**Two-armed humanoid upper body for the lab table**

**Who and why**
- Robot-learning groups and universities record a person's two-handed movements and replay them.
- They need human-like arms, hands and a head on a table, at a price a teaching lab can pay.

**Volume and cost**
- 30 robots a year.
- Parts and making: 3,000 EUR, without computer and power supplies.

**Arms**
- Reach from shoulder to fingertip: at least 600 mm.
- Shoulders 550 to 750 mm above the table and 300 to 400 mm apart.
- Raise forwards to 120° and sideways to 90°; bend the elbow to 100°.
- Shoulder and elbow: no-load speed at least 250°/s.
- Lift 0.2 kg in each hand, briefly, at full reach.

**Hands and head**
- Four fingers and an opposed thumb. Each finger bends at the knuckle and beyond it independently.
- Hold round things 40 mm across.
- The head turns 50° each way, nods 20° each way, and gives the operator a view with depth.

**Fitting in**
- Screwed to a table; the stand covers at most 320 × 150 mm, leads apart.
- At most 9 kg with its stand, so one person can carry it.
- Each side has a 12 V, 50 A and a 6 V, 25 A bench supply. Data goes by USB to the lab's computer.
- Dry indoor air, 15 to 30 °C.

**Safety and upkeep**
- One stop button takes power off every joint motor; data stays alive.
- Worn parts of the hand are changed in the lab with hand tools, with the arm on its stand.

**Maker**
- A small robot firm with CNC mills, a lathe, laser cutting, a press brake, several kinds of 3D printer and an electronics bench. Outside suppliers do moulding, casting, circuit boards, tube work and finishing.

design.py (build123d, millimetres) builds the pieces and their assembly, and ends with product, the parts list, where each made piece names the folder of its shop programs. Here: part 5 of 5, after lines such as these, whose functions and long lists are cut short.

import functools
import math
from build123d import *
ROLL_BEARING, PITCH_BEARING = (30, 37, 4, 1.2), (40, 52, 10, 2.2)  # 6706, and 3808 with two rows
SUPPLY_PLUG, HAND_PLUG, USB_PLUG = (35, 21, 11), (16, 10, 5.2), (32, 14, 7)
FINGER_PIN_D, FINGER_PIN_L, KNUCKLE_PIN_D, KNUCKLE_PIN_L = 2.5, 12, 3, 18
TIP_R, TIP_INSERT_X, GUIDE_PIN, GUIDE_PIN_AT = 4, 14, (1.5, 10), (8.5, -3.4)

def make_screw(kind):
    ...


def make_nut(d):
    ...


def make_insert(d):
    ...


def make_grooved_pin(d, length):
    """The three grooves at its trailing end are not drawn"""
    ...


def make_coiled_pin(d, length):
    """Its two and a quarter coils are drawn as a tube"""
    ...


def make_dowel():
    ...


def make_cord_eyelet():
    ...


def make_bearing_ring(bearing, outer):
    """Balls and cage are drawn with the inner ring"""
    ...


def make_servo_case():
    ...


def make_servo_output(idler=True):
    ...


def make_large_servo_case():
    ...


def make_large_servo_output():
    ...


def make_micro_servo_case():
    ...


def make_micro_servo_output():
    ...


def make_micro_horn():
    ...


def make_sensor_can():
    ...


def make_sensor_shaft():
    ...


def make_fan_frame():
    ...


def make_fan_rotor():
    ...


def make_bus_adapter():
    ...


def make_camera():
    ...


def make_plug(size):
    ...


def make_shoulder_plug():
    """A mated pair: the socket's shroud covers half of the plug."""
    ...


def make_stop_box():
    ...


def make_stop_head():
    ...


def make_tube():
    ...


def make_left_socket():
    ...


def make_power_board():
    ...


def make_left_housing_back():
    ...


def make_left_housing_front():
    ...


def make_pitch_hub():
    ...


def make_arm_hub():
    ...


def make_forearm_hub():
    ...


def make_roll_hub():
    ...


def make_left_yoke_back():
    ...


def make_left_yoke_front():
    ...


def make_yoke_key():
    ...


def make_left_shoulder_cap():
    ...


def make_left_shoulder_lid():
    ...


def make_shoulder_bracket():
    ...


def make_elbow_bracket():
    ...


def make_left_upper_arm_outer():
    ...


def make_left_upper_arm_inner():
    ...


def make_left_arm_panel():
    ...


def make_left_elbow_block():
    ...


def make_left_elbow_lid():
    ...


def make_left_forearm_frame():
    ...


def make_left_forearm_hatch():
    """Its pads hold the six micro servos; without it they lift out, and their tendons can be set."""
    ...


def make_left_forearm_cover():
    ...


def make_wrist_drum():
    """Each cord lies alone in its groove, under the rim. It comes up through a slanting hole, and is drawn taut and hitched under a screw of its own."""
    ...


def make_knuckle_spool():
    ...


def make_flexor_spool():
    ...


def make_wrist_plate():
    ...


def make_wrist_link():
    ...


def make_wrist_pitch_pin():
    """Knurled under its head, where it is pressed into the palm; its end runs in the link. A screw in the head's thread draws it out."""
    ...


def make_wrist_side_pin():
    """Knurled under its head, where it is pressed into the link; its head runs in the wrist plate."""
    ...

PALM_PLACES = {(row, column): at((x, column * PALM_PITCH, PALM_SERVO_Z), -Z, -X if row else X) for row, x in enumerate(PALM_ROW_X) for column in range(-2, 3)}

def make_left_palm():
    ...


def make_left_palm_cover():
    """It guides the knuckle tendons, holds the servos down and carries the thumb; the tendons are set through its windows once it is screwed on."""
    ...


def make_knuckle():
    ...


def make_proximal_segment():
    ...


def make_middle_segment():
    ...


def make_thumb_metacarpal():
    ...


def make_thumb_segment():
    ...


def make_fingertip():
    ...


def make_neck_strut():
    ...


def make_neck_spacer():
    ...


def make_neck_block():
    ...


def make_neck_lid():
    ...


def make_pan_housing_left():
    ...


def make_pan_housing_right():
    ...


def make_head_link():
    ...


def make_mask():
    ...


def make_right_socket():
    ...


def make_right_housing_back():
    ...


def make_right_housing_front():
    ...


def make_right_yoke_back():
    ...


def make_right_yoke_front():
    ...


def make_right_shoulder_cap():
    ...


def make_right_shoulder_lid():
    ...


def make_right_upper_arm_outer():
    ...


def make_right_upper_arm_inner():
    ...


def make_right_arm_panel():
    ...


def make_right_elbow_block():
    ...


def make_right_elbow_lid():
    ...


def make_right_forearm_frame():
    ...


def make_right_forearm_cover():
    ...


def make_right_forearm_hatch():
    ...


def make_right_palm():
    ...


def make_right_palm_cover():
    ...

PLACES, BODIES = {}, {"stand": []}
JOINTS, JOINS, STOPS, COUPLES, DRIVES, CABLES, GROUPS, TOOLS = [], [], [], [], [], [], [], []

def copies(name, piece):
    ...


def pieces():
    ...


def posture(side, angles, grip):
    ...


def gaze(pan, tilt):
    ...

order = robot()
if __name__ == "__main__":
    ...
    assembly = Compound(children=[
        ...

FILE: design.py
        *copies("Yoke key", make_yoke_key()),  # Yoke key
        *copies("Pitch hub", make_pitch_hub()),  # Pitch hub
        *copies("Arm hub", make_arm_hub()),  # Arm hub
        *copies("Forearm hub", make_forearm_hub()),  # Forearm hub
        *copies("Roll hub", make_roll_hub()),  # Roll hub
        *copies("Shoulder bracket", make_shoulder_bracket()),  # Shoulder bracket
        *copies("Elbow bracket", make_elbow_bracket()),  # Elbow bracket
        *copies("Wrist drum", make_wrist_drum()),  # Wrist drum
        *copies("Knuckle spool", make_knuckle_spool()),  # Knuckle spool
        *copies("Flexor spool", make_flexor_spool()),  # Flexor spool
        *copies("Wrist plate", make_wrist_plate()),  # Wrist plate
        *copies("Wrist link", make_wrist_link()),  # Wrist link
        *copies("Knuckle", make_knuckle()),  # Knuckle
        *copies("Proximal segment", make_proximal_segment()),  # Proximal segment
        *copies("Middle segment", make_middle_segment()),  # Middle segment
        *copies("Thumb metacarpal", make_thumb_metacarpal()),  # Thumb metacarpal
        *copies("Thumb segment", make_thumb_segment()),  # Thumb segment
        *copies("Fingertip", make_fingertip()),  # Fingertip
        *copies("Neck strut", make_neck_strut()),  # Neck strut
        *copies("Neck spacer", make_neck_spacer()),  # Neck spacer
        *copies("Neck block", make_neck_block()),  # Neck block
        *copies("Neck lid", make_neck_lid()),  # Neck lid
        *copies("Pan housing left", make_pan_housing_left()),  # Pan housing left
        *copies("Pan housing right", make_pan_housing_right()),  # Pan housing right
        *copies("Head link", make_head_link()),  # Head link
        *copies("Mask", make_mask()),  # Mask
        *copies("Left socket", make_left_socket()),  # Left socket
        *copies("Right socket", make_right_socket()),  # Right socket
        *copies("Left housing back", make_left_housing_back()),  # Left housing back
        *copies("Right housing back", make_right_housing_back()),  # Right housing back
        *copies("Left housing front", make_left_housing_front()),  # Left housing front
        *copies("Right housing front", make_right_housing_front()),  # Right housing front
        *copies("Left yoke back", make_left_yoke_back()),  # Left yoke back
        *copies("Right yoke back", make_right_yoke_back()),  # Right yoke back
        *copies("Left yoke front", make_left_yoke_front()),  # Left yoke front
        *copies("Right yoke front", make_right_yoke_front()),  # Right yoke front
        *copies("Left shoulder cap", make_left_shoulder_cap()),  # Left shoulder cap
        *copies("Right shoulder cap", make_right_shoulder_cap()),  # Right shoulder cap
        *copies("Left shoulder lid", make_left_shoulder_lid()),  # Left shoulder lid
        *copies("Right shoulder lid", make_right_shoulder_lid()),  # Right shoulder lid
        *copies("Left upper arm outer", make_left_upper_arm_outer()),  # Left upper arm outer
        *copies("Right upper arm outer", make_right_upper_arm_outer()),  # Right upper arm outer
        *copies("Left upper arm inner", make_left_upper_arm_inner()),  # Left upper arm inner
        *copies("Right upper arm inner", make_right_upper_arm_inner()),  # Right upper arm inner
        *copies("Left arm panel", make_left_arm_panel()),  # Left arm panel
        *copies("Right arm panel", make_right_arm_panel()),  # Right arm panel
        *copies("Left elbow block", make_left_elbow_block()),  # Left elbow block
        *copies("Right elbow block", make_right_elbow_block()),  # Right elbow block
        *copies("Left elbow lid", make_left_elbow_lid()),  # Left elbow lid
        *copies("Right elbow lid", make_right_elbow_lid()),  # Right elbow lid
        *copies("Left forearm frame", make_left_forearm_frame()),  # Left forearm frame
        *copies("Right forearm frame", make_right_forearm_frame()),  # Right forearm frame
        *copies("Left forearm cover", make_left_forearm_cover()),  # Left forearm cover
        *copies("Right forearm cover", make_right_forearm_cover()),  # Right forearm cover
        *copies("Left forearm hatch", make_left_forearm_hatch()),  # Left forearm hatch
        *copies("Right forearm hatch", make_right_forearm_hatch()),  # Right forearm hatch
        *copies("Left palm", make_left_palm()),  # Left palm
        *copies("Right palm", make_right_palm()),  # Right palm
        *copies("Left palm cover", make_left_palm_cover()),  # Left palm cover
        *copies("Right palm cover", make_right_palm_cover()),  # Right palm cover
        *copies("Tube", make_tube()),  # Tube
        *copies("Power board", make_power_board()),  # Power board
        *copies("Servo case", make_servo_case()),  # Servo case
        *copies("Servo output", make_servo_output()),  # Servo output
        *copies("Light servo case", make_servo_case()),  # Light servo case
        *copies("Light servo output", make_servo_output(idler=False)),  # Light servo output
        *copies("Large servo case", make_large_servo_case()),  # Large servo case
        *copies("Large servo output", make_large_servo_output()),  # Large servo output
        *copies("Micro servo case", make_micro_servo_case()),  # Micro servo case
        *copies("Micro servo output", make_micro_servo_output()),  # Micro servo output
        *copies("Fan frame", make_fan_frame()),  # Fan frame
        *copies("Fan rotor", make_fan_rotor()),  # Fan rotor
        *copies("Bus adapter", make_bus_adapter()),  # Bus adapter
        *copies("Stop box", make_stop_box()),  # Stop box
        *copies("Micro horn", make_micro_horn()),  # Micro horn
        *copies("Cord eyelet", make_cord_eyelet()),  # Cord eyelet
        *copies("Wrist side pin", make_wrist_side_pin()),  # Wrist side pin
        *copies("Teal fan rotor", make_fan_rotor()),  # Teal fan rotor
        *copies("Stop button", make_stop_head()),  # Stop button
        *copies("Wrist pitch pin", make_wrist_pitch_pin()),  # Wrist pitch pin
        *copies("Joint sensor can", make_sensor_can()),  # Joint sensor can
        *copies("Joint sensor shaft", make_sensor_shaft()),  # Joint sensor shaft
        *copies("Camera", make_camera()),  # Camera
        *copies("Shoulder plug", make_shoulder_plug()),  # Shoulder plug
        *copies("Hand supply plug", make_plug(HAND_PLUG)),  # Hand supply plug
        *copies("Supply plug", make_plug(SUPPLY_PLUG)),  # Supply plug
        *copies("USB plug", make_plug(USB_PLUG)),  # USB plug
        *copies("Roll bearing outer ring", make_bearing_ring(ROLL_BEARING, True)),  # Roll bearing outer ring
        *copies("Roll bearing inner ring", make_bearing_ring(ROLL_BEARING, False)),  # Roll bearing inner ring
        *copies("Pitch bearing outer ring", make_bearing_ring(PITCH_BEARING, True)),  # Pitch bearing outer ring
        *copies("Pitch bearing inner ring", make_bearing_ring(PITCH_BEARING, False)),  # Pitch bearing inner ring
        *copies("Finger pin", make_coiled_pin(FINGER_PIN_D, FINGER_PIN_L)),  # Finger pin
        *copies("Knuckle pin", make_coiled_pin(KNUCKLE_PIN_D, KNUCKLE_PIN_L)),  # Knuckle pin
        *copies("Guide pin", make_grooved_pin(*GUIDE_PIN)),  # Guide pin
        *copies("Dowel", make_dowel()),  # Dowel
        *copies("Insert", make_insert(4)),  # Insert
        *copies("Tip insert", make_insert(2)),  # Tip insert
        *copies("Socket nut", make_nut(3)),  # Socket nut
        *copies("Neck nut", make_nut(4)),  # Neck nut
        *copies("Shell screw", make_screw("Shell screw")),  # Shell screw
        *copies("Foot screw", make_screw("Foot screw")),  # Foot screw
        *copies("Drum screw", make_screw("Drum screw")),  # Drum screw
        *copies("Fan screw", make_screw("Fan screw")),  # Fan screw
        *copies("Cover screw", make_screw("Cover screw")),  # Cover screw
        *copies("Panel screw", make_screw("Panel screw")),  # Panel screw
        *copies("Board screw", make_screw("Board screw")),  # Board screw
        *copies("Cord screw", make_screw("Cord screw")),  # Cord screw
        *copies("Horn screw", make_screw("Horn screw")),  # Horn screw
        *copies("Centre screw", make_screw("Centre screw")),  # Centre screw
        *copies("Case screw", make_screw("Case screw")),  # Case screw
        *copies("Socket screw", make_screw("Socket screw")),  # Socket screw
        *copies("Clamp screw", make_screw("Clamp screw")),  # Clamp screw
        *copies("Bridge screw", make_screw("Bridge screw")),  # Bridge screw
        *copies("Neck bolt", make_screw("Neck bolt")),  # Neck bolt
    ])
    product = {
        "name": "HOPE Jr printed two-arm humanoid upper body on a twin-tube stand",
        "yearly": 30,
        "pieces": pieces(),
        "bodies": BODIES,
        "joins": JOINS,
        "joints": JOINTS,
        "stops": STOPS,
        "couples": COUPLES,
        "drives": DRIVES,
        "tools": TOOLS,
        # Each side has two bench supplies: 12 V 50 A by the XT90 plug and 2 x 4 mm2 to J1 of the power board, and 6 V 25 A by the XT30 plug and 2 x 1.5 mm2 to J2.
        # Either gives over twice the rating of each fuse behind it. Relay K1 (40 A) switches the 12 V, and K2 (16 A) the 6 V. Currents are at stall.
        #   J3, fuse 10 A, red trunk: swing, upper-arm roll and elbow, 3 x 4 A, which a slow fuse carries for minutes; the elbow sensor's tap has a 0.5 A fuse under its heat-shrink.
        #   J4, fuse 10 A, black trunk: forearm roll and the two wrist servos, 3 x 2.7 A.
        #   J5, fuse 8 A, red lead: shoulder pitch, 8 A, shared between its two sockets.
        #   J6, fuse 8 A, orange trunk, on the left only: head pan and tilt, 2 x 4 A.
        #   J7, 6 V, fuse 10 A, grey trunk: six servos in the forearm, then by the red and blue feed ten in the palm; 10 A in all.
        #   J8, fuse 1 A, ahead of the relay: shoulder sensor and fan (0.07 A). The same fuse feeds the stop button and the relays' coils.
        # No plug fits a socket of a higher voltage: J3 to J6 are JST VH and J7 is JST NV; J8 is JST XH and J9 is JST PH.
        # A trunk is two 1 mm2 cores and a data core in 150 deg ETFE, twisted without a sheath: 3.7 W a metre at 10 A. Those of the arm part at the shoulder's plugs.
        # Each servo's own short lead is soldered to its trunk, so a plug's contact holds one wire and carries one servo's current.
        # The plugs in the sockets of servos and boards, and the data core of the hands' flat leads, are not drawn
        # Every servo holds its own driver and position sensor. None has a brake: without power the arms sink against their gearing.
        # Data: four USB adapters (two arms, two hands) on 5 V from the computer; J9 lays the arm's signal onto J3 to J6 and J8, and the hand's onto J7.
        # The camera has the black USB lead that drops from the head.
        # Stop button: one NC contact for each side, on J10 in series with the coils of K1 and K2; it cuts all servos, and leaves fans and USB alive.
        "cables": CABLES,
        "order": order,
        "show": [
            {"move": posture("left", (70, 45, 30, 95, 40, -18, -25), 0) | posture("right", (20, 15, 0, 25, 0, 0, 0), 0.2) | gaze(35, -12), "seconds": 1.4},
            {"move": posture("left", (70, 45, -20, 80, 40, 18, -25), 0) | posture("right", (45, 30, 20, 50, -20, -15, -35), 0) | gaze(10, 0), "seconds": 0.9},
            {"move": posture("left", (25, 15, 0, 40, 0, 0, 20), 0.5) | posture("right", (65, 15, 0, 25, 0, 10, 0), 0) | gaze(-25, 10), "seconds": 1.1},
            {"move": posture("left", (25, 15, 0, 40, -40, 0, 20), 1) | posture("right", (65, 15, 0, 25, 0, 10, 10), 1), "seconds": 0.7},
            {"move": posture("right", (50, 45, -15, 100, -55, 0, 30), 1) | gaze(-35, 0), "seconds": 1.2},
            {"move": {drive["joint"]: 0 for drive in DRIVES}, "seconds": 1.3}],
        "stands": False,
        "mounted": ["Foot-1", "Foot-2"],  # each is screwed to the table by its four holes; the controller keeps the hands above the table, which a straight hanging arm would reach
        "spec": {"grams": 7500, "volts": 12},
    }
